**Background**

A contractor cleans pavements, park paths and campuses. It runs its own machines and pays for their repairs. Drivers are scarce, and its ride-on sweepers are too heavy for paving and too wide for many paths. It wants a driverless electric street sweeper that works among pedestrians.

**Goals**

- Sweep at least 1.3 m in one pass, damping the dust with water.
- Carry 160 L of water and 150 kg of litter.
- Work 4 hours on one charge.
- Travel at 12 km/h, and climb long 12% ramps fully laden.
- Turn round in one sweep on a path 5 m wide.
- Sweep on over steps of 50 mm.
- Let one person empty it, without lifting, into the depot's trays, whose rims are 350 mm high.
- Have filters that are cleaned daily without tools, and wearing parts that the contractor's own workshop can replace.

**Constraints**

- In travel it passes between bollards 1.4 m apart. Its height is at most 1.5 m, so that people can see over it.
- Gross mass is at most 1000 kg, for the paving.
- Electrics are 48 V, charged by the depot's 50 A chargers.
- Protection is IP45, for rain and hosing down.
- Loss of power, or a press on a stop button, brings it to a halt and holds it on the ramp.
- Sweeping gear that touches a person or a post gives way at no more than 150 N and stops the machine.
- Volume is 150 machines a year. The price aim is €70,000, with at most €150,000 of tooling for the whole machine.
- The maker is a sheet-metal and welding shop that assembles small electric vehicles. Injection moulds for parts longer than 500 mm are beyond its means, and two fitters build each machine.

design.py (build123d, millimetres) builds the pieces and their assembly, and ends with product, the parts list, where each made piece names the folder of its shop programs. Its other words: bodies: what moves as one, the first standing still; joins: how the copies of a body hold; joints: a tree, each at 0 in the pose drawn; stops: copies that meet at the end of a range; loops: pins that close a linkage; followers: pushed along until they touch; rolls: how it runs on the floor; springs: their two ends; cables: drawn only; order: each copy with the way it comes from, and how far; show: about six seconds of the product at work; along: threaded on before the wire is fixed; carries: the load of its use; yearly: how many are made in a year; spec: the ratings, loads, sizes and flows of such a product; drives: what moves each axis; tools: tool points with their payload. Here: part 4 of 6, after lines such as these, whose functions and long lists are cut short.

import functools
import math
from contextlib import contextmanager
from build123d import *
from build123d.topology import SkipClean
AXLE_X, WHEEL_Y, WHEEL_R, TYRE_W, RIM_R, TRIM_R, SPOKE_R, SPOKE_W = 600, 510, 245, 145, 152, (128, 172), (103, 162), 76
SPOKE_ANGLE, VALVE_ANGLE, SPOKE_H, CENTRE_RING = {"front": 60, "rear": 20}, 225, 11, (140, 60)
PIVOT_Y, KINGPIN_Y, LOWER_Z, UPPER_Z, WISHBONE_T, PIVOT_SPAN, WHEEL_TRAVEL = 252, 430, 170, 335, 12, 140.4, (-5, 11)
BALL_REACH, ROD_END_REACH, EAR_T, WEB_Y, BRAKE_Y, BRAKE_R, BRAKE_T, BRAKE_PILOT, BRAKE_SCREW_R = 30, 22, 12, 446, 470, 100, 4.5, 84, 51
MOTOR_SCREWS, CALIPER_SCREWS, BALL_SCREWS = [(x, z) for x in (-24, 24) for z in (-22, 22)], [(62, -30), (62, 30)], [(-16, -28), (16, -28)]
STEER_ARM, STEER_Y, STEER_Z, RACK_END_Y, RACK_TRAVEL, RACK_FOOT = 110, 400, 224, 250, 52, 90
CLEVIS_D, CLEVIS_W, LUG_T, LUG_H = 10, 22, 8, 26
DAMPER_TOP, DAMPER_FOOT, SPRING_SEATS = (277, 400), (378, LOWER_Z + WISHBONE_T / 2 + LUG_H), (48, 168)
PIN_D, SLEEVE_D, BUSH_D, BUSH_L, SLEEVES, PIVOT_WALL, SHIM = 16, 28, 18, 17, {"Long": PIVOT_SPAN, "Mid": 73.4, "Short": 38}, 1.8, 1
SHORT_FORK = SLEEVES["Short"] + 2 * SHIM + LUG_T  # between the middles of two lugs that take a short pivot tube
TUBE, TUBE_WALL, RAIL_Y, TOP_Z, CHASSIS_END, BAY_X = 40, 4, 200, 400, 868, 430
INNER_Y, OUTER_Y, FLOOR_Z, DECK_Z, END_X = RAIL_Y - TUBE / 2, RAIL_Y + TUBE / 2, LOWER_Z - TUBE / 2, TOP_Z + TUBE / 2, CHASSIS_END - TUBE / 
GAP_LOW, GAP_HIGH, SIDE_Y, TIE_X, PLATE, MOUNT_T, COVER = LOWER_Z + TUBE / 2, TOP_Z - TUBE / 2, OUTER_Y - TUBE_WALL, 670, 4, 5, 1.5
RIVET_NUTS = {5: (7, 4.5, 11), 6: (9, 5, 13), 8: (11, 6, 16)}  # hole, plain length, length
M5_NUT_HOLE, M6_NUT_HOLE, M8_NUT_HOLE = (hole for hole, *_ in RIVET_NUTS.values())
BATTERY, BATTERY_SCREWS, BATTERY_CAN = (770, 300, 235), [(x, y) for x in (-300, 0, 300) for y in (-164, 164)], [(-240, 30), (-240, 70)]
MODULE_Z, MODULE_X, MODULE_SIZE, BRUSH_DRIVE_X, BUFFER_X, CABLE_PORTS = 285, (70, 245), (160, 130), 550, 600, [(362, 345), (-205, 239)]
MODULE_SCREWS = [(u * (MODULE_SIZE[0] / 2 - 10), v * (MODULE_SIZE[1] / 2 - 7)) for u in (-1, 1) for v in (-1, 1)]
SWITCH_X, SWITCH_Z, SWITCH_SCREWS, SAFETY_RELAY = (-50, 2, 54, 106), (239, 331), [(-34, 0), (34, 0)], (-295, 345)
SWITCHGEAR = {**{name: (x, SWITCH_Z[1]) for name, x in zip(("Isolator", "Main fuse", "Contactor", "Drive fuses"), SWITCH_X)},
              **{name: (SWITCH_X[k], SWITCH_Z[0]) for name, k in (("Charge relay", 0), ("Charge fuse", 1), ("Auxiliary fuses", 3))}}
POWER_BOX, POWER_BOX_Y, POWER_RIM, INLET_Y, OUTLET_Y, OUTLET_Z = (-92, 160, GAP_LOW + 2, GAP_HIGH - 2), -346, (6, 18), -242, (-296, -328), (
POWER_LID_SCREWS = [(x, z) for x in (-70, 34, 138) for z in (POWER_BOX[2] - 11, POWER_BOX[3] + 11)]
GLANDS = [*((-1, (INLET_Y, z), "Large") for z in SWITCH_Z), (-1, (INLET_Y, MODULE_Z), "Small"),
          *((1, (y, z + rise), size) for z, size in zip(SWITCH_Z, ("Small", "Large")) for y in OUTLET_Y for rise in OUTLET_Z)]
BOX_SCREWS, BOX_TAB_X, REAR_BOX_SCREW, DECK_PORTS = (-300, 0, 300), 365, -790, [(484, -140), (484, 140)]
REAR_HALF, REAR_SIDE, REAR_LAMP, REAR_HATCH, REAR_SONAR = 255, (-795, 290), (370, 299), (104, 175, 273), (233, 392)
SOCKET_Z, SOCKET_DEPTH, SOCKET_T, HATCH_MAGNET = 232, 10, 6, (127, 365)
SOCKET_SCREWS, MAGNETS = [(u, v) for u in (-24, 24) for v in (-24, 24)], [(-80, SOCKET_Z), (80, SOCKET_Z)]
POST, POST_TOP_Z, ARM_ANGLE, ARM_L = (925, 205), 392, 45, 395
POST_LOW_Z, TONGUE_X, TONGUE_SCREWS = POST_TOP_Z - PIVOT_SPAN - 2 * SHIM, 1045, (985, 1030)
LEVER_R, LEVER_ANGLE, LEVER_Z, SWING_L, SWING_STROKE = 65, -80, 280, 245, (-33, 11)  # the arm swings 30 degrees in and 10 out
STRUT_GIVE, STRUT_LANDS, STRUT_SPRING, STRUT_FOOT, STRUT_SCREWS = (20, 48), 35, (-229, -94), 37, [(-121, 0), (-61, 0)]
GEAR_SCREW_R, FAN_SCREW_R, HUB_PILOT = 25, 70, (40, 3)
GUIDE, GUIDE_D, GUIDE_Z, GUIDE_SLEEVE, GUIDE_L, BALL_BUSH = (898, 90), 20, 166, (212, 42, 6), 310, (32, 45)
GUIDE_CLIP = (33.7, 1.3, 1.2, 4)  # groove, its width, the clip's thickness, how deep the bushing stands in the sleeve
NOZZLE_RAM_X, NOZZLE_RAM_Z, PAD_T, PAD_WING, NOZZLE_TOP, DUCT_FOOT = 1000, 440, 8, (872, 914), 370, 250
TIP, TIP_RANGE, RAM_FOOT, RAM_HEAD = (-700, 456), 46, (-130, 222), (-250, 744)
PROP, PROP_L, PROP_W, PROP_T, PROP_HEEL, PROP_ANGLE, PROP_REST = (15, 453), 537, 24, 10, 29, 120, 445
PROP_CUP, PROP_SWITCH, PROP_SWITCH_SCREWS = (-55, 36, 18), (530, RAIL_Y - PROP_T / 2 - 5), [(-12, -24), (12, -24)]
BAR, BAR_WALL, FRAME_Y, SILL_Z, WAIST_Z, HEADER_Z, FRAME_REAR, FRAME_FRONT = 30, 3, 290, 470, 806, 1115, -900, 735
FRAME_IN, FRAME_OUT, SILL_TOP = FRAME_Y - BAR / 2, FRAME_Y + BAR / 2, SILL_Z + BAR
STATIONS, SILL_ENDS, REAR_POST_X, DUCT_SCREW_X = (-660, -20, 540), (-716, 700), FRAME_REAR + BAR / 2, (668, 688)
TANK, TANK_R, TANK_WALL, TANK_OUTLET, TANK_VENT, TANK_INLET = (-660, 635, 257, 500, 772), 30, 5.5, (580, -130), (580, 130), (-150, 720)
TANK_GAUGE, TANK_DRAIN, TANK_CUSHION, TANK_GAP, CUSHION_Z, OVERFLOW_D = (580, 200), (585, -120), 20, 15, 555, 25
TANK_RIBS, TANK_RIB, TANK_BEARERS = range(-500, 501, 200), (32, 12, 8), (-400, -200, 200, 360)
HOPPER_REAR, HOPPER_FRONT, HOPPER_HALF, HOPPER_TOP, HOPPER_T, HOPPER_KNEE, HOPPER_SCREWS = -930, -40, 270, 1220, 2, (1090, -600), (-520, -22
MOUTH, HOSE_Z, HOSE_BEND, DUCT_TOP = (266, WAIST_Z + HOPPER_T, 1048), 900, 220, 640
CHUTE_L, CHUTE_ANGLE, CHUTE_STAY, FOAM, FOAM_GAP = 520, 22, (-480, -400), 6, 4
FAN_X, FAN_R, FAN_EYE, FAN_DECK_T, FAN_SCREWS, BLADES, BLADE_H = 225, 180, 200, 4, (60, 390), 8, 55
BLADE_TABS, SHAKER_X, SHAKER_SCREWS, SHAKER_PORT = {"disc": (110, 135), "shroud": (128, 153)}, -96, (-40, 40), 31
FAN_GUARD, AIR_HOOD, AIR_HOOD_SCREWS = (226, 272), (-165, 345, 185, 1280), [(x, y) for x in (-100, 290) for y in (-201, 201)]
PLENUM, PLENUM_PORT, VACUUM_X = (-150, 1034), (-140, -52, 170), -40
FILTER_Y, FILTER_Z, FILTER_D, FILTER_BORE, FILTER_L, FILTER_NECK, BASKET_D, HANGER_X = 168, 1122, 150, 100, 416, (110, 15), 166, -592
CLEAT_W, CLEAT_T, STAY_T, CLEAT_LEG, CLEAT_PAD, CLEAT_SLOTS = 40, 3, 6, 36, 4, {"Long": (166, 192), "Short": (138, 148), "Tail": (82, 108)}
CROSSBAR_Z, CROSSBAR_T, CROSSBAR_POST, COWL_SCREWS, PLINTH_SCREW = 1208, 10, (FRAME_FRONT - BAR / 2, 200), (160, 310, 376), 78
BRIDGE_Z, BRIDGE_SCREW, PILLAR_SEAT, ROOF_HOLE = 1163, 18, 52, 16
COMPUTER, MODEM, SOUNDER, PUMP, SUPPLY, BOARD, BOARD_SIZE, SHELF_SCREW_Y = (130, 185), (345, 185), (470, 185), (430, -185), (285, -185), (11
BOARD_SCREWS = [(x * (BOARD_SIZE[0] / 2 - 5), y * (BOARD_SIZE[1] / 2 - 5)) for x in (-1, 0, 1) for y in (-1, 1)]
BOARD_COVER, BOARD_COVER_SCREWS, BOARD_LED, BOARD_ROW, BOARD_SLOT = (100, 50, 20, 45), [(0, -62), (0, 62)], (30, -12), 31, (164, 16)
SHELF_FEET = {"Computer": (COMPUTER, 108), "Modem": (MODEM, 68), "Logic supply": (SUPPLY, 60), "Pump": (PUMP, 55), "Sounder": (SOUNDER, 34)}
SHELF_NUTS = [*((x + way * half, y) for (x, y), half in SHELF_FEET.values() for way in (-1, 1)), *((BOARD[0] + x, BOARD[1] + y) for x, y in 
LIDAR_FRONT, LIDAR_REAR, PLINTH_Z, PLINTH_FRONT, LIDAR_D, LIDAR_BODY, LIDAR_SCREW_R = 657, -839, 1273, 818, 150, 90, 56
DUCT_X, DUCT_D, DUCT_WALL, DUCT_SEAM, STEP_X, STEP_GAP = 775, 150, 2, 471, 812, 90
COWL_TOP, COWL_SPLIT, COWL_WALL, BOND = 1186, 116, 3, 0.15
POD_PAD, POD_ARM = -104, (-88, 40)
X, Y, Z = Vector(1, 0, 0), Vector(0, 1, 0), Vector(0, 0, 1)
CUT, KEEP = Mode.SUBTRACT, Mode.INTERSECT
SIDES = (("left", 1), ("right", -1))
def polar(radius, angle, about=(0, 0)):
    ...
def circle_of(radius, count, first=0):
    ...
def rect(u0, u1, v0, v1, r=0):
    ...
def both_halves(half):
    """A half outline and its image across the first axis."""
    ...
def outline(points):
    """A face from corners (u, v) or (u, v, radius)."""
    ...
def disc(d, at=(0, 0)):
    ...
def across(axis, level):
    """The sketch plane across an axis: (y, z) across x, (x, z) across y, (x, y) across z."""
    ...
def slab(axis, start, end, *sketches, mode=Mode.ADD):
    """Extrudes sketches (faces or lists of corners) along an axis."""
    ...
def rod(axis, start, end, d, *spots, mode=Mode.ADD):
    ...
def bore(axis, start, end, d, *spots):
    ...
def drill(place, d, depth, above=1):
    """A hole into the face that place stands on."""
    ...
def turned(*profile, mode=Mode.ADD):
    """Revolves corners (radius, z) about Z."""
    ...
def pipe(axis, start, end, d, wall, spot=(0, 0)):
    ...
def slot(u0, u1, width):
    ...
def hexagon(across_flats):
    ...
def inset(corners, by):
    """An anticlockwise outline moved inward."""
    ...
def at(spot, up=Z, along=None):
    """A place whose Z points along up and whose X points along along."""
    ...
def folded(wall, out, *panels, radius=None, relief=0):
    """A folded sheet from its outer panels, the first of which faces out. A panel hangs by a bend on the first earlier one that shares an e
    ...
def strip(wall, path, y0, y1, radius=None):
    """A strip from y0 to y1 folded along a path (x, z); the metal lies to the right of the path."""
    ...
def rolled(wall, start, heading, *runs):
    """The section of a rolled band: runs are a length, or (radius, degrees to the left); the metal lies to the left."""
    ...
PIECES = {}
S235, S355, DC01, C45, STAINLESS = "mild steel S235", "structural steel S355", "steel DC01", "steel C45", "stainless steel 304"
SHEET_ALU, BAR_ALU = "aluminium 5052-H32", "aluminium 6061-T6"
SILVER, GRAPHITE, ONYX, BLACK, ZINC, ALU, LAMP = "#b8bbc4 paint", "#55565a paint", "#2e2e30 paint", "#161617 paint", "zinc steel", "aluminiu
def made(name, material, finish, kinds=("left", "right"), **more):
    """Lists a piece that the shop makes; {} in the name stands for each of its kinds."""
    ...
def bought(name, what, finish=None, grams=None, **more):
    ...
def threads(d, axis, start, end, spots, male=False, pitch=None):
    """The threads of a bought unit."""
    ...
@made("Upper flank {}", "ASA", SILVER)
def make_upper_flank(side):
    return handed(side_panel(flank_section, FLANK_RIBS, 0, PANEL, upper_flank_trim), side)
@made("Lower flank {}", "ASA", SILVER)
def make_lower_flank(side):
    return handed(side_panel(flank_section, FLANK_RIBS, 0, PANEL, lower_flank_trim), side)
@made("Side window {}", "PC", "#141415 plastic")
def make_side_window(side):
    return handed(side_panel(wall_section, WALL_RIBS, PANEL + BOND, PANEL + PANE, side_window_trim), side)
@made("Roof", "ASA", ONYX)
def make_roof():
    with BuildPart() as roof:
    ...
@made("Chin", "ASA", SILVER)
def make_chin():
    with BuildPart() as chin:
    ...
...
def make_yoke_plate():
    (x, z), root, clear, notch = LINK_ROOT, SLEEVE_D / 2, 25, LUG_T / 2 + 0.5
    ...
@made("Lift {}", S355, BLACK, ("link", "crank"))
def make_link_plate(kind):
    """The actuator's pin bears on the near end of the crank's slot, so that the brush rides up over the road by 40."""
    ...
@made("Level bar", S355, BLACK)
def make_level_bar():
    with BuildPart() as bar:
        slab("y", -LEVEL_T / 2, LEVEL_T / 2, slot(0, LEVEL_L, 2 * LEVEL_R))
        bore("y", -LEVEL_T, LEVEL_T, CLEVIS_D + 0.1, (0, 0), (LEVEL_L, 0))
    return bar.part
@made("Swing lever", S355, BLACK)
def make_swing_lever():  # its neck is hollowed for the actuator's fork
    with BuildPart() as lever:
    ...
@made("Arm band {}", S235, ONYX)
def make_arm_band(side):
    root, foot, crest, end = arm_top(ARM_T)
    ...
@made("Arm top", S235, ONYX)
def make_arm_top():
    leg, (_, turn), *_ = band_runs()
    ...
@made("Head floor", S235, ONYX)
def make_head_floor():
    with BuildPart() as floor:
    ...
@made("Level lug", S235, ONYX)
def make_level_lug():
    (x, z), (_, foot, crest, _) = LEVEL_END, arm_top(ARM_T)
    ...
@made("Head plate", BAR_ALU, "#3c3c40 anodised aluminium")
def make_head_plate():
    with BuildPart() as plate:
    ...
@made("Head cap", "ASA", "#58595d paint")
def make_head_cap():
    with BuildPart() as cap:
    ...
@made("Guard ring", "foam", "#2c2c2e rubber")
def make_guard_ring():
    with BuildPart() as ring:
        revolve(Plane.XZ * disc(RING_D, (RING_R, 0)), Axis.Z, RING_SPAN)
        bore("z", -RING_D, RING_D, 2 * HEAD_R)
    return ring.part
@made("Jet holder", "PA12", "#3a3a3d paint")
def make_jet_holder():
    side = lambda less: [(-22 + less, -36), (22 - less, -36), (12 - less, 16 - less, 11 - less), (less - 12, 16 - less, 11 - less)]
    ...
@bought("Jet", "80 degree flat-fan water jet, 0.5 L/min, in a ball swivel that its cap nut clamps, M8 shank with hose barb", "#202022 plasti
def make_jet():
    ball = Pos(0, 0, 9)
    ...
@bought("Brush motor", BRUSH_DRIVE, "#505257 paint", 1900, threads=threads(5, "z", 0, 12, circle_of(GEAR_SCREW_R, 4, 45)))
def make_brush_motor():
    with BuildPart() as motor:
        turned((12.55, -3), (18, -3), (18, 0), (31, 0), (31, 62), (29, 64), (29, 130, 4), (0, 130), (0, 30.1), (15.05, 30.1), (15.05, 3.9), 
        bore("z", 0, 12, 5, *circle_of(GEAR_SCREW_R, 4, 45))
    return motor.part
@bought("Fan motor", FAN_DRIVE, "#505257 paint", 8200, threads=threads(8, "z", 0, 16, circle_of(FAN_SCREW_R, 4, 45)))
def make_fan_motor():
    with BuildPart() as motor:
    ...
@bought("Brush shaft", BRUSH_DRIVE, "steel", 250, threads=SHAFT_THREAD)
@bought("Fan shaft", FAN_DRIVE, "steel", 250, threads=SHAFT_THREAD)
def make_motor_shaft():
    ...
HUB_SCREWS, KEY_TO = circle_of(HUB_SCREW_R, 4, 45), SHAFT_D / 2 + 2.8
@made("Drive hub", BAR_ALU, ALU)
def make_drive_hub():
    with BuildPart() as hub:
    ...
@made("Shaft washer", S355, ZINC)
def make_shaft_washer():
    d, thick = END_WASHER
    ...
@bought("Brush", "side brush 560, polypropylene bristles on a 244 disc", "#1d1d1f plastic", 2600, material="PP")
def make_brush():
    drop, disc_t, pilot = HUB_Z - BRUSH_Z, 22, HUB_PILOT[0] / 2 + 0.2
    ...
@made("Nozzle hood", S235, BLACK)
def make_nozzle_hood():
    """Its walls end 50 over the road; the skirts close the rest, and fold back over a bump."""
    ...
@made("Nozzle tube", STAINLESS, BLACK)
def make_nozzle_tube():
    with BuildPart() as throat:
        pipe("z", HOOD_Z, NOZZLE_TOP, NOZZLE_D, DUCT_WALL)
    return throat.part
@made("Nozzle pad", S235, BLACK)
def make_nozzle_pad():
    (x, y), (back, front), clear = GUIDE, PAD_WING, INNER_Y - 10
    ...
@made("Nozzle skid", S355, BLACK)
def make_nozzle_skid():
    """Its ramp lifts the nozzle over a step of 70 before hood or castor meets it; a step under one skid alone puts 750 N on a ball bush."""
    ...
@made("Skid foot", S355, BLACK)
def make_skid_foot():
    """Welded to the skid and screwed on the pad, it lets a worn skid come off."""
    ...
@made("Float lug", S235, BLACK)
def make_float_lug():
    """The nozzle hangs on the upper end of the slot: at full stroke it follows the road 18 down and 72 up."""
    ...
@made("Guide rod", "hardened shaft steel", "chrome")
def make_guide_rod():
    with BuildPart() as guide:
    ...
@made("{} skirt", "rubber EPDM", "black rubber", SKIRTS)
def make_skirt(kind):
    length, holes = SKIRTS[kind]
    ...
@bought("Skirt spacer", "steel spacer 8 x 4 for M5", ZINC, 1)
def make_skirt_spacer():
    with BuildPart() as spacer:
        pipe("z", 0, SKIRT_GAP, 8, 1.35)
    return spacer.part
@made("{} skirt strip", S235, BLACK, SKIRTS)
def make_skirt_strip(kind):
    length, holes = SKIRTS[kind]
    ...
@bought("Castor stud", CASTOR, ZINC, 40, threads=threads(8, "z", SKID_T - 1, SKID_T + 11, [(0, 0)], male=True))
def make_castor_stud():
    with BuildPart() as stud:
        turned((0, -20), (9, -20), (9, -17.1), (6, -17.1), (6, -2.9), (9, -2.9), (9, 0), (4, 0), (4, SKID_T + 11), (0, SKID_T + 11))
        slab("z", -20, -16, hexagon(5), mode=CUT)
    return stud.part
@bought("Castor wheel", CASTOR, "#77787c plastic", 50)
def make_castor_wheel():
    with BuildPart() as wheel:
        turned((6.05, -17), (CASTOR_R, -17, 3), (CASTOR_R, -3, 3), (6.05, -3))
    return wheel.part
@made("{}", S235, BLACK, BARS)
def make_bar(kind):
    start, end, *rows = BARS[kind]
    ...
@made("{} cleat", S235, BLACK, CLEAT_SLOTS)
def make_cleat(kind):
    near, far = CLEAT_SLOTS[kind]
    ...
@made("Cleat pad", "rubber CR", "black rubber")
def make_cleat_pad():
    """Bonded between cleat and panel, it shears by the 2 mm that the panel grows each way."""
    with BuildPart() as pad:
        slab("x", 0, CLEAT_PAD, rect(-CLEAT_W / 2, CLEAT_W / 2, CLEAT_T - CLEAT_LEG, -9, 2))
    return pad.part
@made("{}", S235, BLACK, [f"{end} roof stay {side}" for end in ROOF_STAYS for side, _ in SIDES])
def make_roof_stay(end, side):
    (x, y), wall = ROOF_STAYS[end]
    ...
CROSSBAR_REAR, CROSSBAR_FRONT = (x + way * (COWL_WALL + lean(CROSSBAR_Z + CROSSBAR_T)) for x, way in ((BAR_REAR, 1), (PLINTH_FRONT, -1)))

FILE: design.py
@made("Crossbar", SHEET_ALU, ALU)
def make_crossbar():
    end, wide = POD_ARM
    half = [(LIDAR_FRONT - PILLAR_SEAT, PILLAR_SEAT, 8), (CROSSBAR_REAR, PILLAR_SEAT, 5),
            (CROSSBAR_REAR, in_pod(end - 52, wide)[1], 3), (*in_pod(end, wide), 6), (*in_pod(end, -wide), 6), (742, in_pod(end - 37, -wide)[1], 10), (742, 104, 10), (CROSSBAR_FRONT, 104, 3), (CROSSBAR_FRONT, 56, 3), (742, 56, 10)]
    with BuildPart() as bar:
        slab("z", 0, CROSSBAR_T, both_halves(half))
        for side in (1, -1):
            bore("z", 0, CROSSBAR_T, 8.5, (CROSSBAR_POST[0], side * CROSSBAR_POST[1]))
        bore("z", 0, CROSSBAR_T, 4.2, *((LIDAR_FRONT + x, y) for x, y in LIDAR_SCREWS))
        bore("z", 0, CROSSBAR_T, 40, (LIDAR_FRONT - 12, 0))
        for place in (*BAR_SCREWS["left"], *BAR_SCREWS["right"], *PLINTH_SCREWS):
            drill(Pos(0, 0, -CROSSBAR_Z) * place, 5, COWL_WALL + 12)
    return bar.part


@made("Lidar bridge", SHEET_ALU, ALU)
def make_lidar_bridge():
    half = BRIDGE_SCREW + 11
    edge = [(PILLAR_SEAT, PILLAR_SEAT, 8), (half, 90, 20), (half, FRAME_Y + 12, 4)]
    with BuildPart() as bridge:
        slab("z", 0, CROSSBAR_T, both_halves([*edge, *((-x, y, r) for x, y, r in reversed(edge))]))
        bore("z", 0, CROSSBAR_T, 4.2, *LIDAR_SCREWS)
        bore("z", 0, CROSSBAR_T, 7, *((x, y) for x in (-BRIDGE_SCREW, BRIDGE_SCREW) for y in (-FRAME_Y, FRAME_Y)))
    return bridge.part


SPACERS = {"Crossbar": (CROSSBAR_Z - HEADER_Z, 25, 4), "Fan": (HOPPER_TOP - HEADER_Z - 2 * FAN_DECK_T, 14, 3.5), "Bridge": (BRIDGE_Z - HEADER_Z, 14, 3.5)}


@made("{} spacer", BAR_ALU, ALU, SPACERS)
def make_spacer(kind):
    with BuildPart() as spacer:
        pipe("z", 0, *SPACERS[kind])
    return spacer.part


# ---------------------------------------------------------------- pieces: water, hopper and air
def tank_body(less=0):
    (x0, x1, half, low, high), (mouth, floor, depth) = TANK, TANK_RIB
    with BuildPart() as body:
        slab("z", low + less, high - less, rect(x0 + less, x1 - less, less - half, half - less))
        fillet(body.edges(), TANK_R - less)
        for x in TANK_RIBS:
            steps = [(x + way * (reach + less * 0.19), less + drop) for way in (-1, 1) for reach, drop in ((mouth, 0), (floor, depth))[::-way]]
            slab("x", steps[0][0], steps[-1][0], rect(-half, half, low, high), mode=CUT)
            loft([across("x", u) * outline(rect(by - half, half - by, low + by, high - by, TANK_R - by)) for u, by in steps], ruled=True)
    return body.part


@made("Tank", "HDPE", "#e8e8e0 plastic")
def make_tank():
    with BuildPart() as tank:
        add(tank_body())
        add(tank_body(TANK_WALL), mode=CUT)
        bore("z", TANK[4] - 8, TANK[4], 21.1, TANK_OUTLET, TANK_GAUGE)
        bore("z", TANK[4] - 8, TANK[4], OVERFLOW_D, TANK_VENT)
        bore("z", TANK[3], TANK[3] + 8, 21.1, TANK_DRAIN)
        bore("x", TANK[0], TANK[0] + 8, 21.1, TANK_INLET)
    return tank.part


@made("Tank pad", "rubber EPDM", "black rubber")
def make_tank_pad():
    with BuildPart() as pad:
        slab("z", 0, FRAME_IN - TANK[2] - 2, rect(-80, 80, -12, 12, 3))
    return pad.part


@made("Tank cushion", "foam", "black rubber")
def make_tank_cushion():
    """One at each end takes up the 13 by which the moulded tank's length strays, and its growth."""
    with BuildPart() as cushion:
        slab("z", 0, TANK_CUSHION, rect(-RAIL_Y, RAIL_Y, -BAR / 2, BAR / 2, 3))
    return cushion.part


@made("Duct plate", S235, BLACK)
def make_duct_plate():
    with BuildPart() as plate:
        strip(CLEAT_T, [(DUCT_X - 20, SILL_TOP), (TANK[1] + TANK_GAP, SILL_TOP), (TANK[1] + TANK_GAP, CUSHION_Z + 20)], -RAIL_Y - BAR / 2, RAIL_Y + BAR / 2)
        bore("z", SILL_TOP, SILL_TOP + CLEAT_T, DUCT_D + 0.3, (DUCT_X, 0))
        bore("z", SILL_TOP, SILL_TOP + CLEAT_T, 6.6, *((x, y) for x in DUCT_SCREW_X for y in (-RAIL_Y, RAIL_Y)))
    return plate.part


@made("Upper duct", STAINLESS, "#8e9097 paint")
def make_upper_duct():
    with BuildPart() as duct:
        pipe("z", DUCT_SEAM, DUCT_TOP, DUCT_D, DUCT_WALL)
    return duct.part


HOSE_WALL, HOSE_ENDS = 4, (DUCT_TOP - 45, HOPPER_FRONT + 15)


@bought("Hose", "wire-reinforced polyurethane suction hose, 150 bore", "#505860 plastic", 1900, material="TPU")
def make_hose():
    centre = Vector(DUCT_X - HOSE_BEND, 0, HOSE_Z - HOSE_BEND)
    bend = [centre + Vector(u, 0, v) for u, v in (polar(HOSE_BEND, angle) for angle in (0, 45, 90))]
    path = Wire([Edge.make_line((DUCT_X, 0, HOSE_ENDS[0]), bend[0]), Edge.make_three_point_arc(*bend), Edge.make_line(bend[2], (HOSE_ENDS[1], 0, HOSE_Z))])
    with BuildPart() as hose:
        sweep(Pos(DUCT_X, 0, HOSE_ENDS[0]) * disc(DUCT_D + 2 * HOSE_WALL).make_holes([disc(DUCT_D).outer_wire()]), path)
    return hose.part


@bought("Hose clamp", "worm-drive hose clamp 140-160", "stainless steel", 45)
def make_hose_clamp():
    with BuildPart() as clamp:
        pipe("z", -6, 6, DUCT_D + 2 * HOSE_WALL + 2, 1)
        rod("x", -14, 14, 11, (DUCT_D / 2 + HOSE_WALL + 5.8, 0))
    return clamp.part


def hopper_side(less=0):
    corners = inset([(HOPPER_REAR, WAIST_Z), (HOPPER_FRONT, WAIST_Z), (HOPPER_FRONT, HOPPER_TOP), (HOPPER_KNEE[1], HOPPER_TOP), (HOPPER_REAR, HOPPER_KNEE[0])], less)
    return [(x, WAIST_Z if k < 2 else z - 0.2 * (less > 0 and k > 2)) for k, (x, z) in enumerate(corners)]


@made("Hopper tub", SHEET_ALU, ALU)
def make_hopper_tub():
    side = hopper_side(HOPPER_T)
    floor = [(side[0][0], HOPPER_HALF, WAIST_Z), (side[1][0], HOPPER_HALF, WAIST_Z), (side[1][0], -HOPPER_HALF, WAIST_Z), (side[0][0], -HOPPER_HALF, WAIST_Z)]
    with BuildPart() as tub:
        folded(HOPPER_T, -Z, floor, *([(x, y, z) for x, z in side] for y in (HOPPER_HALF, -HOPPER_HALF)))
    return tub.part


@made("Hopper top", SHEET_ALU, ALU)
def make_hopper_top():
    """The mouth is flush with the floor and the sides; the rear wall stands out round it and carries the seal."""
    (half, low, high), (x0, x1, port), (*_, front, knee, eave) = MOUTH, PLENUM_PORT, hopper_side()
    rim = [(low - 14, half + 14), (high + 14, half + 14), (high + 30, HOPPER_HALF), (eave[1], HOPPER_HALF)]
    roofs = [[(x, y, z) for (x, z), y in ((a, HOPPER_HALF), (b, HOPPER_HALF), (b, -HOPPER_HALF), (a, -HOPPER_HALF))] for a, b in ((eave, knee), (knee, front))]
    with BuildPart() as top:
        folded(HOPPER_T, -X, [(HOPPER_REAR, y, z) for z, y in both_halves(rim)], *roofs)
        slab("x", HOPPER_REAR, HOPPER_REAR + HOPPER_T, rect(-half, half, low, high, 3), mode=CUT)
        slab("z", HOPPER_TOP - HOPPER_T, HOPPER_TOP, rect(x0, x1, -port, port, 10), mode=CUT)
        bore("z", HOPPER_TOP - HOPPER_T, HOPPER_TOP, M5_NUT_HOLE, *AIR_HOOD_SCREWS[:2])
    return top.part


@made("Hopper front", SHEET_ALU, ALU)
def make_hopper_front():
    with BuildPart() as front:
        slab("x", HOPPER_FRONT - HOPPER_T, HOPPER_FRONT, rect(-HOPPER_HALF, HOPPER_HALF, WAIST_Z, HOPPER_TOP - HOPPER_T, 1))
        bore("x", HOPPER_FRONT - HOPPER_T, HOPPER_FRONT, DUCT_D - 2 * DUCT_WALL, (0, HOSE_Z))
    return front.part


@made("Spigot", "aluminium 6063-T6", ALU)
def make_spigot():
    with BuildPart() as spigot:
        pipe("x", 0, 65, DUCT_D, DUCT_WALL)
    return spigot.part


CHUTE_SLOPE = math.tan(math.radians(CHUTE_ANGLE))


@made("Chute", "aluminium 6063-T6", ALU)
def make_chute():
    """It throws the litter past the filters; 90 litres lie below its mouth."""
    with BuildPart() as chute:
        pipe("x", -DUCT_D, CHUTE_L, DUCT_D, DUCT_WALL)
        slab("z", -DUCT_D, DUCT_D, [(-DUCT_D, -DUCT_D), (-DUCT_D * CHUTE_SLOPE, -DUCT_D), (DUCT_D * CHUTE_SLOPE, DUCT_D), (-DUCT_D, DUCT_D)], mode=CUT)
    return chute.part


@made("Chute stay", SHEET_ALU, ALU)
def make_chute_stay():
    crest = lambda x: HOSE_Z + DUCT_D / 2 * math.hypot(1, CHUTE_SLOPE) + (HOPPER_FRONT - HOPPER_T - x) * CHUTE_SLOPE
    with BuildPart() as stay:
        slab("y", -CLEAT_T / 2, CLEAT_T / 2, [*((x, crest(x)) for x in CHUTE_STAY), *((x, HOPPER_TOP - HOPPER_T) for x in CHUTE_STAY[::-1])])
    return stay.part


@made("Hopper foot", SHEET_ALU, ALU)
def make_hopper_foot():
    with BuildPart() as foot:
        strip(CLEAT_T, [(FRAME_OUT - HOPPER_HALF, 0), (0, 0), (0, 45)], -25, 25)
        bore("z", 0, CLEAT_T, 7, (FRAME_Y - HOPPER_HALF, 0))
    return foot.part


@made("Mouth seal", "foam", "black rubber")
def make_mouth_seal():
    half, low, high = MOUTH
    with BuildPart() as seal:
        slab("x", -FOAM, 0, rect(-half - 9, half + 9, low - 9, high + 9, 12))
        slab("x", -FOAM, 0, rect(-half, half, low, high, 3), mode=CUT)
    return seal.part


@made("Hood seal", "foam", "black rubber")
def make_hood_seal():
    with BuildPart() as seal:
        slab("z", 0, FOAM, rect(-FOAM, FOAM, HOPPER_T - AIR_HOOD[2], AIR_HOOD[2] - HOPPER_T))
    return seal.part


@made("Plenum", SHEET_ALU, ALU)
def make_plenum():
    """It walls off the clean air in the hopper's upper front corner."""
    (x, z), half = PLENUM, HOPPER_HALF - HOPPER_T
    with BuildPart() as plenum:
        strip(CLEAT_T, [(HOPPER_FRONT - HOPPER_T, z), (x, z), (x, HOPPER_TOP - HOPPER_T)], -half, half)
        bore("x", x, x + CLEAT_T, FILTER_NECK[0] + 1, (FILTER_Y, FILTER_Z), (-FILTER_Y, FILTER_Z))
        bore("z", z, z + CLEAT_T, M5_NUT_HOLE, *((SHAKER_X, y) for y in SHAKER_SCREWS))
    return plenum.part


@made("Filter hanger", SHEET_ALU, ALU)
def make_filter_hanger():
    wall, roof = HOPPER_HALF - HOPPER_T - FILTER_Y, HOPPER_TOP - HOPPER_T - FILTER_Z
    with BuildPart() as hanger:
        slab("z", -PLATE / 2, PLATE / 2, [(-20, -20, 18), (wall, -20), (wall, roof), (-20, roof)])
        slab("z", -PLATE, PLATE, rect(24, wall - 16, 20, roof - 16, 10), mode=CUT)
        bore("z", -PLATE, PLATE, M8_NUT_HOLE)
    return hanger.part


@bought("Filter", "washable pleated polyester filter cartridge 150 x 416, 100 bore, 1.5 m2, with gasket", "#e8e4d8 plastic", 900)
def make_filter():
    """With its knob let back it comes off the plenum, drops beside the chute and comes out through the open gate."""
    neck, depth = FILTER_NECK
    with BuildPart() as cartridge:
        turned((0, -depth), (neck / 2 - 1, -depth), (neck / 2, 3 - depth), (neck / 2, 0), (BASKET_D / 2, 0), (BASKET_D / 2, 6), (BASKET_D / 2 - 1.2, 6), (BASKET_D / 2 - 1.2, 14), (0, 14))
        rod("z", 14, FILTER_L, FILTER_D)
        bore("z", -depth, FILTER_L - 6, FILTER_BORE)
    return cartridge.part


@bought("Leaf screen", "slotted stainless strainer basket 166 x 412, 6 mm slots, with centre socket", "stainless steel", 950)
def make_leaf_screen():
    """The air comes to the two at 0.7 m/s, at which leaves and bags fall away."""
    r, end = BASKET_D / 2, FILTER_L + 1
    with BuildPart() as basket:
        turned((r - 1, 6), (r, 6), (r, end), (10, end), (10, end + 7), (5.2, end + 7), (4.2, end + 2), (0, end + 2), (0, FILTER_L), (r - 1, FILTER_L))
        for start in (20, 152, 284):
            slab("z", start, start + 122, *(Rot(0, 0, 7.5 * k) * outline(rect(r - 3, r + 1, -3, 3)) for k in range(48)), mode=CUT)
    return basket.part


@bought("Filter knob", "star knob 50 with stainless stud M8 x 50 and a nylon locking patch", "black plastic", 45, threads=threads(8, "z", 50, 0, [(0, 0)], male=True))
def make_filter_knob():
    with BuildPart() as knob:
        rod("z", 0, 50, 8)
        rod("z", 50, 64, 20)
        slab("z", 64, 78, [(*polar(18 if k % 2 else 29, 30 * k), 5) for k in range(12)])
    return knob.part


@bought("Vacuum sensor", "vacuum sensor 24 V, 0 to 5 kPa, M22 body, IP67", "#3a3a3d plastic", 45, threads=PANEL_THREAD)
def make_vacuum_sensor():  # the computer stops the work when it shows a choked filter or hose, or an open gate
    with BuildPart() as sensor:
        slab("z", 0, 6, hexagon(27))
        rod("z", -14, 36, 22)
        bore("z", -14, -2, 4)
    return sensor.part


@bought("Shaker", "vibration motor 24 V 20 W, IP65", "#505257 paint", 380)
def make_shaker():
    """It shakes the filters whenever the fan stops, and the hopper while it is tipped."""
    with BuildPart() as shaker:
        slab("z", 0, 4, rect(-18, 18, SHAKER_SCREWS[0] - 8, SHAKER_SCREWS[1] + 8, 5))
        rod("y", -30, 30, 40, (0, 22))
        bore("z", 0, 4, 5.5, *((0, y) for y in SHAKER_SCREWS))
    return shaker.part


def brimmed_box(x0, x1, half, brim, top, foot, holes):
    """An open box that stands on two brims; its end walls stop at foot. Sealant closes its corners."""
    corners = [(x0, -half), (x1, -half), (x1, half), (x0, half)]
    walls = [[(*a, HOPPER_T), (*a, top), (*b, top), (*b, HOPPER_T), *[(*b, 0), (*a, 0)] * (a[0] == b[0])] for a, b in zip(corners, corners[1:] + corners[:1])]
    brims = [[(x, s * y, HOPPER_T) for x, y in ((x0, half), (x1, half), (x1, half + brim), (x0, half + brim))] for s in (1, -1)]
    folded(HOPPER_T, Z, [(*p, top) for p in corners], *walls, *brims)
    slab("x", x0, x1, rect(HOPPER_T - half, half - HOPPER_T, 0, foot), mode=CUT)
    bore("z", 0, HOPPER_T, 5.8, *holes)


@made("Air hood", SHEET_ALU, ALU)
def make_air_hood():
    x0, x1, half, top = AIR_HOOD
    with BuildPart() as hood:
        brimmed_box(x0, x1, half, 28, top - HOPPER_TOP, FOAM_GAP, AIR_HOOD_SCREWS)
        bore("y", -half, HOPPER_T - half, GROMMETS["Hood"][0], (SHAKER_X, SHAKER_PORT))
        bore("y", half - HOPPER_T, half, 22.3, (VACUUM_X, SHAKER_PORT))
    return hood.part


FAN_POSTS = [(x, y) for x in FAN_SCREWS for y in (-FRAME_Y, FRAME_Y)]
FAN_DECK_Z = HEADER_Z + FAN_DECK_T


@made("Fan deck", SHEET_ALU, ALU)
def make_fan_deck():
    with BuildPart() as deck:
        slab("z", 0, FAN_DECK_T, rect(FAN_X - 232, FAN_X + 232, -FRAME_OUT, FRAME_OUT, 20))
        bore("z", 0, FAN_DECK_T, 6.6, *FAN_POSTS)
        bore("z", 0, FAN_DECK_T, 36.2, (FAN_X, 0))
        bore("z", 0, FAN_DECK_T, 9, *((FAN_X + x, y) for x, y in circle_of(FAN_SCREW_R, 4, 45)))
    return deck.part


@made("Fan lid", SHEET_ALU, ALU)
def make_fan_lid():
    with BuildPart() as lid:
        slab("z", 0, FAN_DECK_T, rect(HOPPER_FRONT + FOAM_GAP, FAN_X + 232, -FRAME_OUT, FRAME_OUT, 20))
        bore("z", 0, FAN_DECK_T, 6.6, *FAN_POSTS)
        bore("z", 0, FAN_DECK_T, FAN_EYE, (FAN_X, 0))
        bore("z", 0, FAN_DECK_T, M5_NUT_HOLE, *AIR_HOOD_SCREWS[2:])
    return lid.part


@made("Scroll", SHEET_ALU, ALU)
def make_scroll():
    radius = FAN_R + 32
    with BuildPart() as scroll:
        slab("z", 0, SPACERS["Fan"][0], rolled(HOPPER_T, polar(radius, -58, (4, 20)), 32, 6, (radius, 112), 30))
    return scroll.part


@made("Fan guard", SHEET_ALU, ALU)
def make_fan_guard():
    half, reach, height = FAN_GUARD[0], FAN_GUARD[1], SPACERS["Fan"][0] - 0.5
    plan = [(-half, 0.3), (-half, reach), (half, reach), (half, 0.3)]
    walls = [[(*a, 0), (*b, 0), (*b, height), (*a, height)] for a, b in zip(plan, plan[1:])]
    with BuildPart() as guard:
        folded(HOPPER_T, Y, walls[1], walls[0], walls[2])
        slab("y", reach - HOPPER_T, reach, *(rect(x - 4, x + 4, 10, height - 10, 4) for x in range(-196, 197, 14)), mode=CUT)
    return guard.part


BLADE_TURNS = [360 * (k + 0.5) / BLADES for k in range(BLADES)]


@made("Impeller {}", SHEET_ALU, ALU, BLADE_TABS)
def make_impeller_plate(kind, stock=0):
    """The blades' tabs stand in its slots. The welded wheel is balanced on its pilot bore to grade G6.3, by filing the rims."""
    (inner, outer), half = BLADE_TABS[kind], CLEAT_T / 2 + 0.1
    with BuildPart() as plate:
        pipe("z", 0, CLEAT_T, 2 * FAN_R, FAN_R + stock - (HUB_PILOT[0] if kind == "disc" else FAN_EYE) / 2)
        slab("z", 0, CLEAT_T, *(Rot(0, 0, turn) * outline(rect(inner - 0.1, outer + 0.1, -half, half)) for turn in BLADE_TURNS), mode=CUT)
        if kind == "disc":
            bore("z", 0, CLEAT_T, 8.4, *HUB_SCREWS)
    return plate.part


@made("Blade", SHEET_ALU, ALU)
def make_blade():
    with BuildPart() as blade:
        slab("y", -CLEAT_T / 2, CLEAT_T / 2, [(66, 0), (FAN_R - 4, 0), (FAN_R - 4, BLADE_H), (FAN_EYE / 2 + 2, BLADE_H)])
        for tab, z in zip(BLADE_TABS.values(), (-CLEAT_T, BLADE_H)):
            slab("y", -CLEAT_T / 2, CLEAT_T / 2, rect(*tab, z, z + CLEAT_T))
    return blade.part


# ---------------------------------------------------------------- pieces: controls
@made("Shelf", SHEET_ALU, ALU)
def make_shelf():
    with BuildPart() as shelf:
        slab("z", 0, CLEAT_T, rect(STATIONS[1] - 13, STATIONS[2] + 13, 3 - FRAME_IN, FRAME_IN - 3, 6))
        bore("z", 0, CLEAT_T, 6.6, *((x, y) for x in STATIONS[1:] for y in (-SHELF_SCREW_Y, SHELF_SCREW_Y)))
        bore("z", 0, CLEAT_T, M5_NUT_HOLE, *SHELF_NUTS)
        bore("z", 0, CLEAT_T, 4.2, *((BOARD[0] + x, BOARD[1] + y) for x, y in BOARD_SCREWS))
    return shelf.part


@bought("Computer", "fanless driving computer 24 V 90 W, Ethernet, CAN, camera ports with supply, IP67", "#3a3c40 anodised aluminium", 3200)
@bought("Modem", "5G router with GNSS and inertial unit, 24 V 10 W, IP67", "#3a3c40 anodised aluminium", 600)
@bought("Logic supply", "DC converter 48 to 24 V 15 A with fused outputs, IP67", ALU, 550)
def make_controller(kind):
    half = SHELF_FEET[kind][1]
    u, v = half - 10, half * 0.6
    with BuildPart() as unit:
        slab("z", 0, 3, rect(-half - 8, half + 8, -v, v, 4))
        slab("z", 3, half / 2, rect(-u, u, -v, v, 5))
        slab("z", half / 2, half / 2 + 10, *(rect(x - 1.5, x + 1.5, 4 - v, v - 4) for x in range(8 - u, u - 4, 14)))
        rod("y", v, v + 12, 16, *((x, 18) for x in (-40, -14, 14, 40)))
        bore("z", 0, 3, 5.5, (-half, 0), (half, 0))
    return unit.part


@bought("Pump", "diaphragm water pump 24 V 30 W, 4 L/min, 5 bar, self-priming, with pressure switch and shut-off valve", "#202022 plastic", 650)
def make_pump():
    half = SHELF_FEET["Pump"][1]
    with BuildPart() as pump:
        slab("z", 0, 3, rect(-half - 8, half + 8, -30, 30, 6))
        rod("x", -44, 14, 50, (0, 27))
        slab("x", 14, 44, rect(-28, 28, 3, 58, 8))
        rod("y", -46, 46, 11, (30, 38))
        bore("z", 0, 3, 5.5, (-half, 0), (half, 0))
    return pump.part


@bought("Sounder", "warning sounder 24 V 3 W, 100 dB, IP67", "#202022 plastic", 90)
def make_sounder():
    half = SHELF_FEET["Sounder"][1]
    with BuildPart() as sounder:
        slab("z", 0, 3, rect(-half - 8, half + 8, -14, 14, 6))
        rod("z", 0, 36, 50)
        bore("z", 30, 36, 30)
        bore("z", 0, 3, 5.5, (-half, 0), (half, 0))
    return sounder.part

@made("Sweeping board", "FR4", "#1c6b34 plastic")
def make_sweeping_board():
    u, v = BOARD_SIZE[0] / 2, BOARD_SIZE[1] / 2
    with BuildPart() as board:
        slab("z", 0, 1.6, rect(-u, u, -v, v))
        bore("z", 0, 1.6, 3.2, *BOARD_SCREWS)
    return board.part


@made("Board cover", SHEET_ALU, ALU)
def make_board_cover():
    length, half, brim, top = BOARD_COVER
    with BuildPart() as cover:
        brimmed_box(-length, length, half, brim, top, 0.3, BOARD_COVER_SCREWS)
        slab("z", top - HOPPER_T, top, *(Pos(0, y) * board_slot() for y in (-BOARD_ROW, BOARD_ROW)), mode=CUT)
        bore("z", top - HOPPER_T, top, 5, BOARD_LED)
    return cover.part


def board_slot(grow=0):
    length, width = BOARD_SLOT
    return slot((width - length) / 2, (length - width) / 2, width + 2 * grow)


@bought("Board grommet", "cable entry strip for a 164 x 16 slot in 2 mm sheet, with soft lips that let a plug through", "black rubber", 9, material="rubber EPDM")
def make_board_grommet():  # its lips close round the leads and are drawn as pressed aside
    with BuildPart() as grommet:
        for low, high, grow in ((-1.5, 0, 0.6), (0, HOPPER_T, 0), (HOPPER_T, HOPPER_T + 2, 3)):
            slab("z", low, high, board_slot(grow))
        slab("z", -2, HOPPER_T + 2, board_slot(-3), mode=CUT)
    return grommet.part


@bought("Light pipe", "ribbed press-in light pipe 5 x 34", "clear", 0.9, material="PC")
def make_light_pipe():  # its ribs stand 0.2 over the hole and are drawn as pressed flat
    with BuildPart() as guide:
        turned((0, -34), (2.5, -34), (2.5, 0), (3.5, 0), (3, 1.5), (0, 1.5))
    return guide.part


# ---------------------------------------------------------------- pieces: fasteners
SCREWS = {"Cap": "ISO4762 M{}x{}", "Button": "ISO7380 M{}x{}", "Pan": "ISO7045 M{}x{}", "Tapping": "TAPPING {}x{}", "Set": "ISO4026 M{}x{}"}
HEADS = {"Cap": {4: (7, 4), 5: (8.5, 5), 6: (10, 6), 8: (13, 8), 10: (16, 10), 12: (18, 12)}, "Button": {4: (7.6, 2.2), 5: (9.5, 2.75), 6: (10.5, 3.3), 8: (14, 4.4)},
         "Hex": {12: (18, 7.5)}, "Pan": {3: (5.6, 2.4)}, "Tapping": {4.8: (9.1, 4)}}
NUTS = {"Lock nut M12": ("ISO7040", 12, 18, 10.8, 14.4), "Lock nut M8": ("ISO7040", 8, 13, 6.8, 9.2), "Lock nut M5": ("ISO7040", 5, 8, 4.7, 6.2),
        "Jam nut": ("ISO4035", 12, 18, 6, 6), "Jet nut": ("ISO4035", 8, 13, 4, 4)}

PIECES.update({name: {"bought": f"{standard} M{d}"} for name, (standard, d, *_) in NUTS.items()})
bought("Inner jam nut", "thin hexagon nut M12, left-hand", ZINC, 8, threads=threads(12, "z", 0, 6, [(0, 0)]))
for length, thread in ((80, 30), (180, 36)):
    bought(f"Hex bolt M12x{length}", f"hexagon bolt M12 x {length} with plain shank, class 8.8", ZINC, round(15 + 0.86 * length), threads=threads(12, "z", thread - length, -length, [(0, 0)], male=True))
for d, (_, plain, length) in RIVET_NUTS.items():
    bought(f"Rivet nut M{d}", f"flush steel rivet nut M{d}", ZINC, 1.4 * (d - 4), threads=threads(d, "z", -plain, -length, [(0, 0)]))


def make_screw(kind, d, length):
    width, height = HEADS[kind][d]
    with BuildPart() as screw:
        rod("z", -length, 0, d)
        if kind == "Hex":
            slab("z", 0, height, hexagon(width))
        else:
            rod("z", 0, height, width)
            chamfer(screw.edges().sort_by(Axis.Z)[-1], height * (0.1 if kind == "Cap" else 0.5))
            slab("z", height * 0.45, height, hexagon(d * 0.6), mode=CUT)
    return screw.part


def make_set_screw(d, length):
    with BuildPart() as screw:
        rod("z", -length, 0, d)
        slab("z", -d / 3, 0, hexagon(d / 2), mode=CUT)
    return screw.part


def make_nut(name):
    _, d, width, height, collar = NUTS[name]
    with BuildPart() as nut:
        slab("z", 0, height, hexagon(width))
        rod("z", 0, collar, width * 0.85)
        bore("z", 0, collar, d)
    return nut.part


def make_rivet_nut(d):  # the bulge that setting raises behind the wall is left out
    shank, plain, length = RIVET_NUTS[d]
    with BuildPart() as nut:
        pipe("z", -length, 0, shank, (shank - d) / 2)
        bore("z", -plain, 0, d + 0.5)
    return nut.part


@bought("Clevis clip", "DIN6799 8")
@bought("Ram clip", "DIN6799 12")
def make_clip(kind):
    *_, groove, thick = CLEVIS_PINS[kind]
    with BuildPart() as clip:
        pipe("z", 0, thick, {8: 16, 12: 23}[groove], {8: 4, 12: 5.5}[groove])
        slab("z", 0, thick, rect(0, 20, -0.42 * groove, 0.42 * groove), mode=CUT)
    return clip.part


@bought("Magnet", "MAGNET 12x3")
def make_magnet():
    with BuildPart() as magnet:
        rod("z", 0, 3, 12)
    return magnet.part


@bought("Standoff", "STANDOFF M3x10")
def make_standoff():
    with BuildPart() as standoff:
        pipe("z", 0, 10, 4.2, 0.6)
    return standoff.part


# ---------------------------------------------------------------- assembly: every copy is laid in its place in the order of work
PLACES, BODIES, JOINS, ORDER = {}, {"chassis": []}, [], []
JOINTS, STOPS, LOOPS, FOLLOWERS, SPRINGS, DRIVES, TOOLS, WHEELS = [], [], [], [], [], [], [], []
HERE, FLIP = Location(), Rot(0, 180, 0)


class Bench:
    steps, body, frame = ORDER, "chassis", HERE


@contextmanager
def within(body=None, frame=HERE):
    before = Bench.body, Bench.frame
    Bench.body, Bench.frame = body or Bench.body, Bench.frame * frame
    yield
    Bench.body, Bench.frame = before


def point(*spot):
    return [round(v, 3) for v in (Bench.frame * Pos(Vector(*spot))).position]


def heading(way, place=HERE):
    return [round(v, 4) for v in (Location((0, 0, 0), (Bench.frame * place).orientation) * Pos(way)).position]


def coming(moves, place=HERE):
    if len(moves) == 1:
        return {"from": heading(moves[0].normalized(), place), "travel": round(moves[0].length)}
    return {"path": [heading(move, place) for move in moves]} if moves else {}


@contextmanager
def group(name, *moves):
    """What is built aside and then goes in as one."""
    outer, Bench.steps = Bench.steps, []
    yield
    outer += [{"group": name, "steps": Bench.steps}, {"put": ["@" + name], **coming(moves)}]
    Bench.steps = outer


def lay(piece, place=HERE, body=None):
    PLACES.setdefault(piece, []).append(Bench.frame * place)
    BODIES.setdefault(body or Bench.body, []).append(f"{piece}-{len(PLACES[piece])}")
    return BODIES[body or Bench.body][-1]


def step(copies, *moves, place=HERE):
    Bench.steps.append({"put": list(copies), **coming(moves, place)})
    return copies


def put(piece, place=HERE, *moves, body=None, **joins):
    """One copy, which comes along moves and is joined to others."""
    copy, = step([lay(piece, place, body)], *moves)
    JOINS.extend([copy, other, how] for how, others in joins.items() for other in ([others] if isinstance(others, str) else others))
    return copy


def fit(piece, place, travel=30, body=None, **joins):
    """One copy that comes along its own Z."""
    return put(piece, place, Plane(place).z_dir * travel, body=body, **joins)


def screws(kind, d, length, axis, level, way, spots, *then, body=None):
    """Screws whose heads bear on a level and face along way; those without a lock nut go in with medium threadlocker."""
    name, up = f"{kind} screw {'M' * (kind != 'Tapping')}{d}x{length}", {"x": X, "y": Y, "z": Z}[axis] * way
    PIECES[name] = {"bought": SCREWS[kind].format(d, length)}
    return step([lay(name, at(across(axis, level).from_local_coords(spot), up), body) for spot in spots], up * (length + 3), *then)


def rivet_nuts(d, host, axis, level, way, spots):
    """Rivet nuts, set after coating in a face that looks along way."""
    up = {"x": X, "y": Y, "z": Z}[axis] * way
    nuts = step([lay(f"Rivet nut M{d}", at(across(axis, level).from_local_coords(spot), up)) for spot in spots], up * (RIVET_NUTS[d][2] + 3))
    JOINS.extend([nut, host, "crimp"] for nut in nuts)  # each is upset behind the wall


def panel_mount(piece, place, nut, *then, wall=COWL_WALL):
    """A unit through a hole in a wall, and its nut behind."""
    put(piece, place, Plane(place).z_dir * 32, *then)
    fit(f"{nut} nut", place * Pos(0, 0, -wall) * FLIP)


def screw(kind, d, length, place, body=None):
    with within(frame=place):
        return screws(kind, d, length, "z", 0, 1, [(0, 0)], body=body)[0]


def bush(sleeve, kind, place, core=None):
    """Two bushes pressed into a sleeve, and the tube that they turn on."""
    for end in (HERE, FLIP):
        fit("Bush", place * end * Pos(0, 0, sleeve_length(kind) / 2), 20, press=sleeve)
    if core:
        return fit(f"{kind} pivot tube", place * Pos(0, 0, -SLEEVES[kind] / 2), SLEEVES[kind], core)


def bolt(length, place, grip):
    """An M12 bolt and lock nut about the middle of a pivot."""
    fit(f"Hex bolt M12x{length}", place * Pos(0, 0, grip / 2), length + 3)
    fit("Lock nut M12", place * FLIP * Pos(0, 0, grip / 2), length - grip + 2)


def shims(kind, place, *moves):
    """A shim at each end of a pivot tube that stands in a welded fork."""
    step([lay("Shim", place * end * Pos(0, 0, SLEEVES[kind] / 2)) for end in (HERE, FLIP)], *moves)


def pin(kind, eye, body, way=1, *then, clip=90):
    """A clevis pin through a fork's eye, and its clip."""
    d, width, _, thick = CLEVIS_PINS[kind]
    place = eye * at(Y * way * width / 2, Y * way, X) * Rot(0, 0, clip)
    copy = put(f"{kind} pin", place, Plane(place).z_dir * (width + 0.3 * d + thick + 0.5), *then, body=body)
    step([lay("Ram clip" if d == PIN_D else "Clevis clip", place * Pos(0, 0, -width - 0.15 - thick), body)], X * -20, place=place)
    return copy


def eyes(foot, head, axis):
    """The places of a strut's two forks, whose pins lie along axis."""
    up = Vector(head) - Vector(foot)
    return [at(spot, up, axis.cross(up)) for spot in (foot, head)]


def joint(name, kind, on, moves, spot, axis, **more):
    JOINTS.append({"name": name, "type": kind, "on": on, "moves": moves, "at": point(spot), "axis": heading(axis), **more})


def loop(a, b, spot, axis, **more):
    LOOPS.append({"between": [a, b], "at": point(spot), "axis": heading(axis), **more})


def drive(name, by, rated, peak, speed, brake=False, **more):  # only the wheels have true brakes; the actuators' screws lock themselves
    DRIVES.append({"joint": name, "by": list(by), "rated": rated, "peak": peak, "speed": speed, "brake": brake, **more})


def actuator(name, kind, forks, on, pushes, *moves, stroke=None, slot_along=None):
    """An actuator between two bodies; slot_along is the way of the slot in which its rod's pin rides."""
    case, ram = f"{name} case", f"{name} rod"
    unit = step([lay(f"{kind} actuator", forks[0], case), lay(f"{kind} actuator rod", forks[1], ram)], *moves)
    foot, head = map(Plane, forks)
    joint(f"{name} foot", "hinge", on, case, foot.origin, foot.y_dir)
    joint(f"{name} stroke", "slide", case, ram, foot.origin, foot.z_dir, **({"range": list(stroke)} if stroke else {}))
    loop(pushes, ram, head.origin, head.y_dir, **({"type": "slot", "along": heading(slot_along)} if slot_along is not None else {}))
    return case, ram, unit


def levered(newtons, peak, speed, pivot, foot, head):
    """An actuator's force and speed as torque and turning speed about a pivot, all in one plane."""
    arm = abs((Vector(*head) - Vector(*pivot)).cross((Vector(*head) - Vector(*foot)).normalized()).Z)
    return int(newtons * arm / 1000), int(peak * arm / 1000), round(math.degrees(speed / arm), 1)


def corner_frame(end, side):
    """The left corner's frame, turned about for the right one; hand is the way to the machine's middle along its X."""
    return Pos(end * AXLE_X, 0, 0) * Rot(0, 0, 90 - 90 * side), -end * side


CORNERS = [(f"{axle} {name}", axle, *corner_frame(end, side)) for axle, end in (("front", 1), ("rear", -1)) for name, side in SIDES]
GUIDES = [Pos(GUIDE[0], side * GUIDE[1], GUIDE_Z) for _, side in SIDES]


def weld_chassis():
    """MIG welded, then powder coated."""
    low = step([lay("Lower rail", Rot(0, 0, 90 - 90 * side) * Pos(0, RAIL_Y, LOWER_Z)) for _, side in SIDES])
    bay = [put("Rack member", Pos(x, 0, LOWER_Z), Z * 50, weld=low) for x in (BAY_X, -BAY_X)]
    tail = put("Cross member", Pos(-END_X, 0, LOWER_Z), Z * 50, weld=low)
    put("Battery tray", Pos(0, 0, FLOOR_Z + TUBE_WALL), Z * 50, weld=low + bay)
    high, posts, plates = [], [], {}
    for (name, side), rail in zip(SIDES, low):
        uprights = [put("Chassis post", Pos(x, side * RAIL_Y, GAP_LOW), Z * 30, weld=rail) for x in (END_X, -END_X)]
        uprights.append(put(f"Side plate {name}", Pos(0, side * (SIDE_Y - MOUNT_T / 2), 0), Z * 30, weld=rail))
        high.append(put("Upper rail", Pos(0, side * RAIL_Y, TOP_Z), Z * 30, weld=uprights))
        posts.append(uprights[0])
        outrigger = put("Outrigger", Pos(RAM_FOOT[0], 0, LOWER_Z) * Rot(0, 0, 90 - 90 * side) * Pos(0, OUTER_Y, 0), Y * side * 30, weld=rail)
        fit("Ram lug", Pos(RAM_FOOT[0], side * FRAME_Y, GAP_LOW), weld=outrigger)
        put("Inner hinge lug", Pos(TIP[0], side * (INNER_Y - LUG_T / 2), TIP[1] - LUGS["Inner hinge"][1]), Y * side * -30, weld=high[-1])
    for x in (-BAY_X, BAY_X, TIE_X):
        put("Cross member", Pos(x, 0, TOP_Z), Z * 50, weld=high)
    hitch = put("Hitch member", Pos(-END_X, 0, TOP_Z), Z * 50, weld=high)
    socket = put("Socket plate", Pos(SOCKET_DEPTH - CHASSIS_END, 0, 0), X * -30, weld=[tail, hitch])
    for k, (name, _, frame, _) in enumerate(CORNERS):
        with within(frame=frame):
            plates[name] = put("Corner plate", Pos(0, OUTER_Y, 0), Y * 30, weld=[low[k % 2], high[k % 2]])
            for way in (-1, 1):
                put("Damper lug", Pos(way * SHORT_FORK / 2, 0, 0), Y * 30, weld=plates[name])
    for name, side in SIDES:
        fit("Outer hinge lug", Pos(TIP[0], side * (OUTER_Y + LUG_T / 2), TIP[1] - LUGS["Outer hinge"][1]), weld=plates[f"rear {name}"])
        put("Strut shelf", at((0, 0, LEVER_Z - STRUT_FOOT - LUG_T / 2), Z * side, X), Y * side * -60, X * 400, weld=plates[f"front {name}"])
        fit("Prop lug", Pos(PROP[0], RAIL_Y + side * (CLEVIS_W - MOUNT_T) / 2, DECK_Z), weld=high[0])
    hinge = Pos(PROP[0], RAIL_Y, PROP[1])
    stop = fit("Prop stop", hinge, 40, weld=high[0])
    lower = put("Lower swing plate", Pos(0, 0, POST_LOW_Z - LUG_T), X * 30, weld=posts)
    guides = [fit("Guide sleeve", place, 90, weld=lower) for place in GUIDES]
    upper = put("Upper swing plate", Pos(0, 0, POST_TOP_Z), X * 30, weld=high)
    fit("Nozzle lug", HERE, weld=upper)
    deck = fit("Front deck", Pos(0, 0, DECK_Z), weld=high)
    duct = fit("Lower duct", Pos(DUCT_X, 0, 0), 200, weld=deck)
    for sleeve, place in zip(guides, GUIDES):
        for end in (Pos(0, 0, GUIDE_CLIP[3]) * FLIP, Pos(0, 0, GUIDE_SLEEVE[0] - GUIDE_CLIP[3])):
            fit("Ball bush", place * end, 50)
            fit("Guide circlip", place * end, snap=sleeve)
    for port in DECK_PORTS:
        fit("Deck grommet", Pos(*port, DECK_Z), snap=deck)
    fit("Duct seal", Pos(DUCT_X, 0, DUCT_SEAM - 2 * FOAM_GAP), glue=duct)
    put("Duct wiper", Pos(DUCT_X, 0, DUCT_FOOT), Z * -30, glue=duct)
    prop = fit("Body prop", hinge, 40, body="prop")
    pin("Clevis", hinge, "chassis", clip=90)
    joint("prop", "hinge", "chassis", "prop", hinge.position, -Y, range=[0, PROP_ANGLE], after={"tip": TIP_RANGE}, holds_by="hand")
    STOPS.append({"joint": "prop", "at": PROP_ANGLE, "between": [prop, stop]})
    with within(frame=Pos(*PROP_SWITCH, DECK_Z + MOUNT_T)):
        fit("Prop switch", HERE)
        screws("Cap", 5, 10, "z", 5, 1, PROP_SWITCH_SCREWS)
    for (_, side), lower, upper in zip(SIDES, low, high):
        rivet_nuts(6, lower, "z", FLOOR_Z, -1, [(x, side * RAIL_Y) for x in BOX_SCREWS])
        rivet_nuts(6, upper, "y", side * OUTER_Y, side, [(-BOX_TAB_X, TOP_Z), (BOX_TAB_X, TOP_Z)])
        rivet_nuts(6, upper, "z", DECK_Z, 1, [(REAR_BOX_SCREW, side * RAIL_Y)])
        rivet_nuts(8, deck, "z", DECK_Z + MOUNT_T, 1, [(BUFFER_X, side * RAIL_Y)])
        fit("Buffer", Pos(BUFFER_X, side * RAIL_Y, DECK_Z + MOUNT_T))
    with within(frame=at((SOCKET_DEPTH - CHASSIS_END, 0, SOCKET_Z), -X, Y)):
        fit("Lamp grommet", Pos(0, SOCKET_Z - REAR_LAMP[1], -SOCKET_T), snap=socket)
        put("Charge socket", HERE, Z * -30)
        screws("Cap", 5, 10, "z", -SOCKET_T - 4, -1, SOCKET_SCREWS, Z * -60)
    return [fit("Pot magnet", at((SOCKET_DEPTH - CHASSIS_END, *spot), -X)) for spot in MAGNETS]


def fit_electrics():
    def mount(piece, place, holes, length=10):
        fit(piece, place)
        with within(frame=place):
            screws("Cap", 5, length, "z", 5, 1, holes)

    mount("Brush inverter", at((BRUSH_DRIVE_X, 0, DECK_Z), -Z, X), MODULE_SCREWS)
    for x in MODULE_X:
        mount("Traction inverter", at((x, SIDE_Y, MODULE_Z), Y, X), MODULE_SCREWS)
    mount("Converter", at((MODULE_X[1], -SIDE_Y, MODULE_Z), -Y, X), MODULE_SCREWS)
    mount("Safety relay", at((SAFETY_RELAY[0], -SIDE_Y, SAFETY_RELAY[1]), -Y, X), SWITCH_SCREWS)
    with group("power box", Y * -30):
        box = put("Power box")
        put("Power box seal", HERE, Y * -30, glue=put("Power box rim", HERE, Y * -30, weld=box))
        for way, spot, size in GLANDS:
            panel_mount(f"{size} gland", at((POWER_BOX[way > 0], *spot), X * way, Z), "Gland", wall=COVER)
    for piece, (x, z) in SWITCHGEAR.items():
        mount(piece, at((x, -SIDE_Y - COVER, z), -Y, Z), SWITCH_SCREWS, 12)
    step([lay("Skirt spacer", at((x, POWER_SEAL_Y, z), -Y)) for x, z in POWER_LID_SCREWS], Y * -10)
    with group("power box lid", Y * -30):
        put("Power box lid")
        panel_mount("Isolator handle", at((SWITCH_X[0], POWER_LID_Y, SWITCH_Z[1]), -Y, Z), "Panel")
    screws("Button", 5, 12, "y", POWER_LID_Y, -1, POWER_LID_SCREWS)
    fit("Battery", Pos(0, 0, FLOOR_Z + TUBE_WALL + PLATE), 280)
    screws("Cap", 8, 16, "z", FLOOR_Z + TUBE_WALL, -1, BATTERY_SCREWS)
    for axle, end in (("front", 1), ("rear", -1)):
        place = Rot(0, 0, 90 - 90 * end) * Pos(RACK_X, 0, 0)
        unit = step([lay("Rack", place), lay("Rack bar", place, f"{axle} rack")], Z * 3, Y * 520)
        screws("Cap", 8, 16, "z", GAP_LOW - TUBE_WALL, -1, [(end * BAY_X, y) for y in (-RACK_FOOT, RACK_FOOT)], Z * -TUBE)
        joint(f"{axle} steering", "slide", "chassis", f"{axle} rack", (end * RACK_X, 0, STEER_Z + EAR_T / 2), -Y, range=[-RACK_TRAVEL, RACK_TRAVEL])
        drive(f"{axle} steering", unit, 2500, 4000, 45)


def wheel_frame(axle):
    return at((0, 0, WHEEL_R), Y, -X) * Rot(0, 0, SPOKE_ANGLE[axle])


def build_wishbone(name, level, z, knuckle):
    ball, pivot = Pos(0, KINGPIN_Y, z) * (HERE if level == "lower" else FLIP), at((0, PIVOT_Y, z), X)
    with within(f"{name} {level} wishbone"), group(f"{name} {level} wishbone", *[Z * 40] * (level == "upper")):
        plate = put("Wishbone", ball)
        sleeve = put("Long sleeve", pivot, Y * -30, weld=plate)
        for way in (-1, 1) * (level == "lower"):
            fit("Wishbone lug", at((way * SHORT_FORK / 2, DAMPER_FOOT[0], z + WISHBONE_T / 2), Z, Y), weld=plate)
        bush(sleeve, "Long", pivot, "chassis")
        with within(frame=ball):
            step([lay("Ball joint"), lay("Ball stud", HERE, knuckle)], Z * -70)
            screws("Cap", 8, 16, "z", -WISHBONE_T, -1, BALL_SCREWS)


def build_knuckle(name, axle, hand):
    wheel, upright = f"{name} wheel", at((0, 0, WHEEL_R), Y, X * -hand)
    with within(f"{name} knuckle"), group(f"{name} knuckle", Z * 40):
        web = put("Knuckle web", at((0, WEB_Y + EAR_T / 2, WHEEL_R), Z, X * -hand))
        for z in (LOWER_Z + BALL_REACH + EAR_T / 2, UPPER_Z - BALL_REACH - EAR_T / 2):
            put("Knuckle ear", Pos(0, KINGPIN_Y, z), Y * -30, weld=web)
        put("Steering arm", Pos(0, KINGPIN_Y, STEER_Z + EAR_T / 2) * (FLIP if hand > 0 else HERE), Y * -30, weld=web)
        with group(f"{name} motor", Y * 30), within(wheel, wheel_frame(axle)):
            motor = step([lay("Hub motor stator", wheel_frame(axle).inverse() * upright, f"{name} knuckle"), lay("Hub motor rotor")])
            put("Brake disc", Pos(0, 0, BRAKE_Y), Z * -30)
            screws("Button", 6, 12, "z", BRAKE_Y, -1, circle_of(BRAKE_SCREW_R, 4, 45))
        with within(frame=upright):
            screws("Cap", 10, 25, "z", WEB_Y, -1, MOTOR_SCREWS)
            put("Caliper", HERE, X * 50)
            screws("Cap", 8, 20, "z", WEB_Y, -1, CALIPER_SCREWS)
    return motor
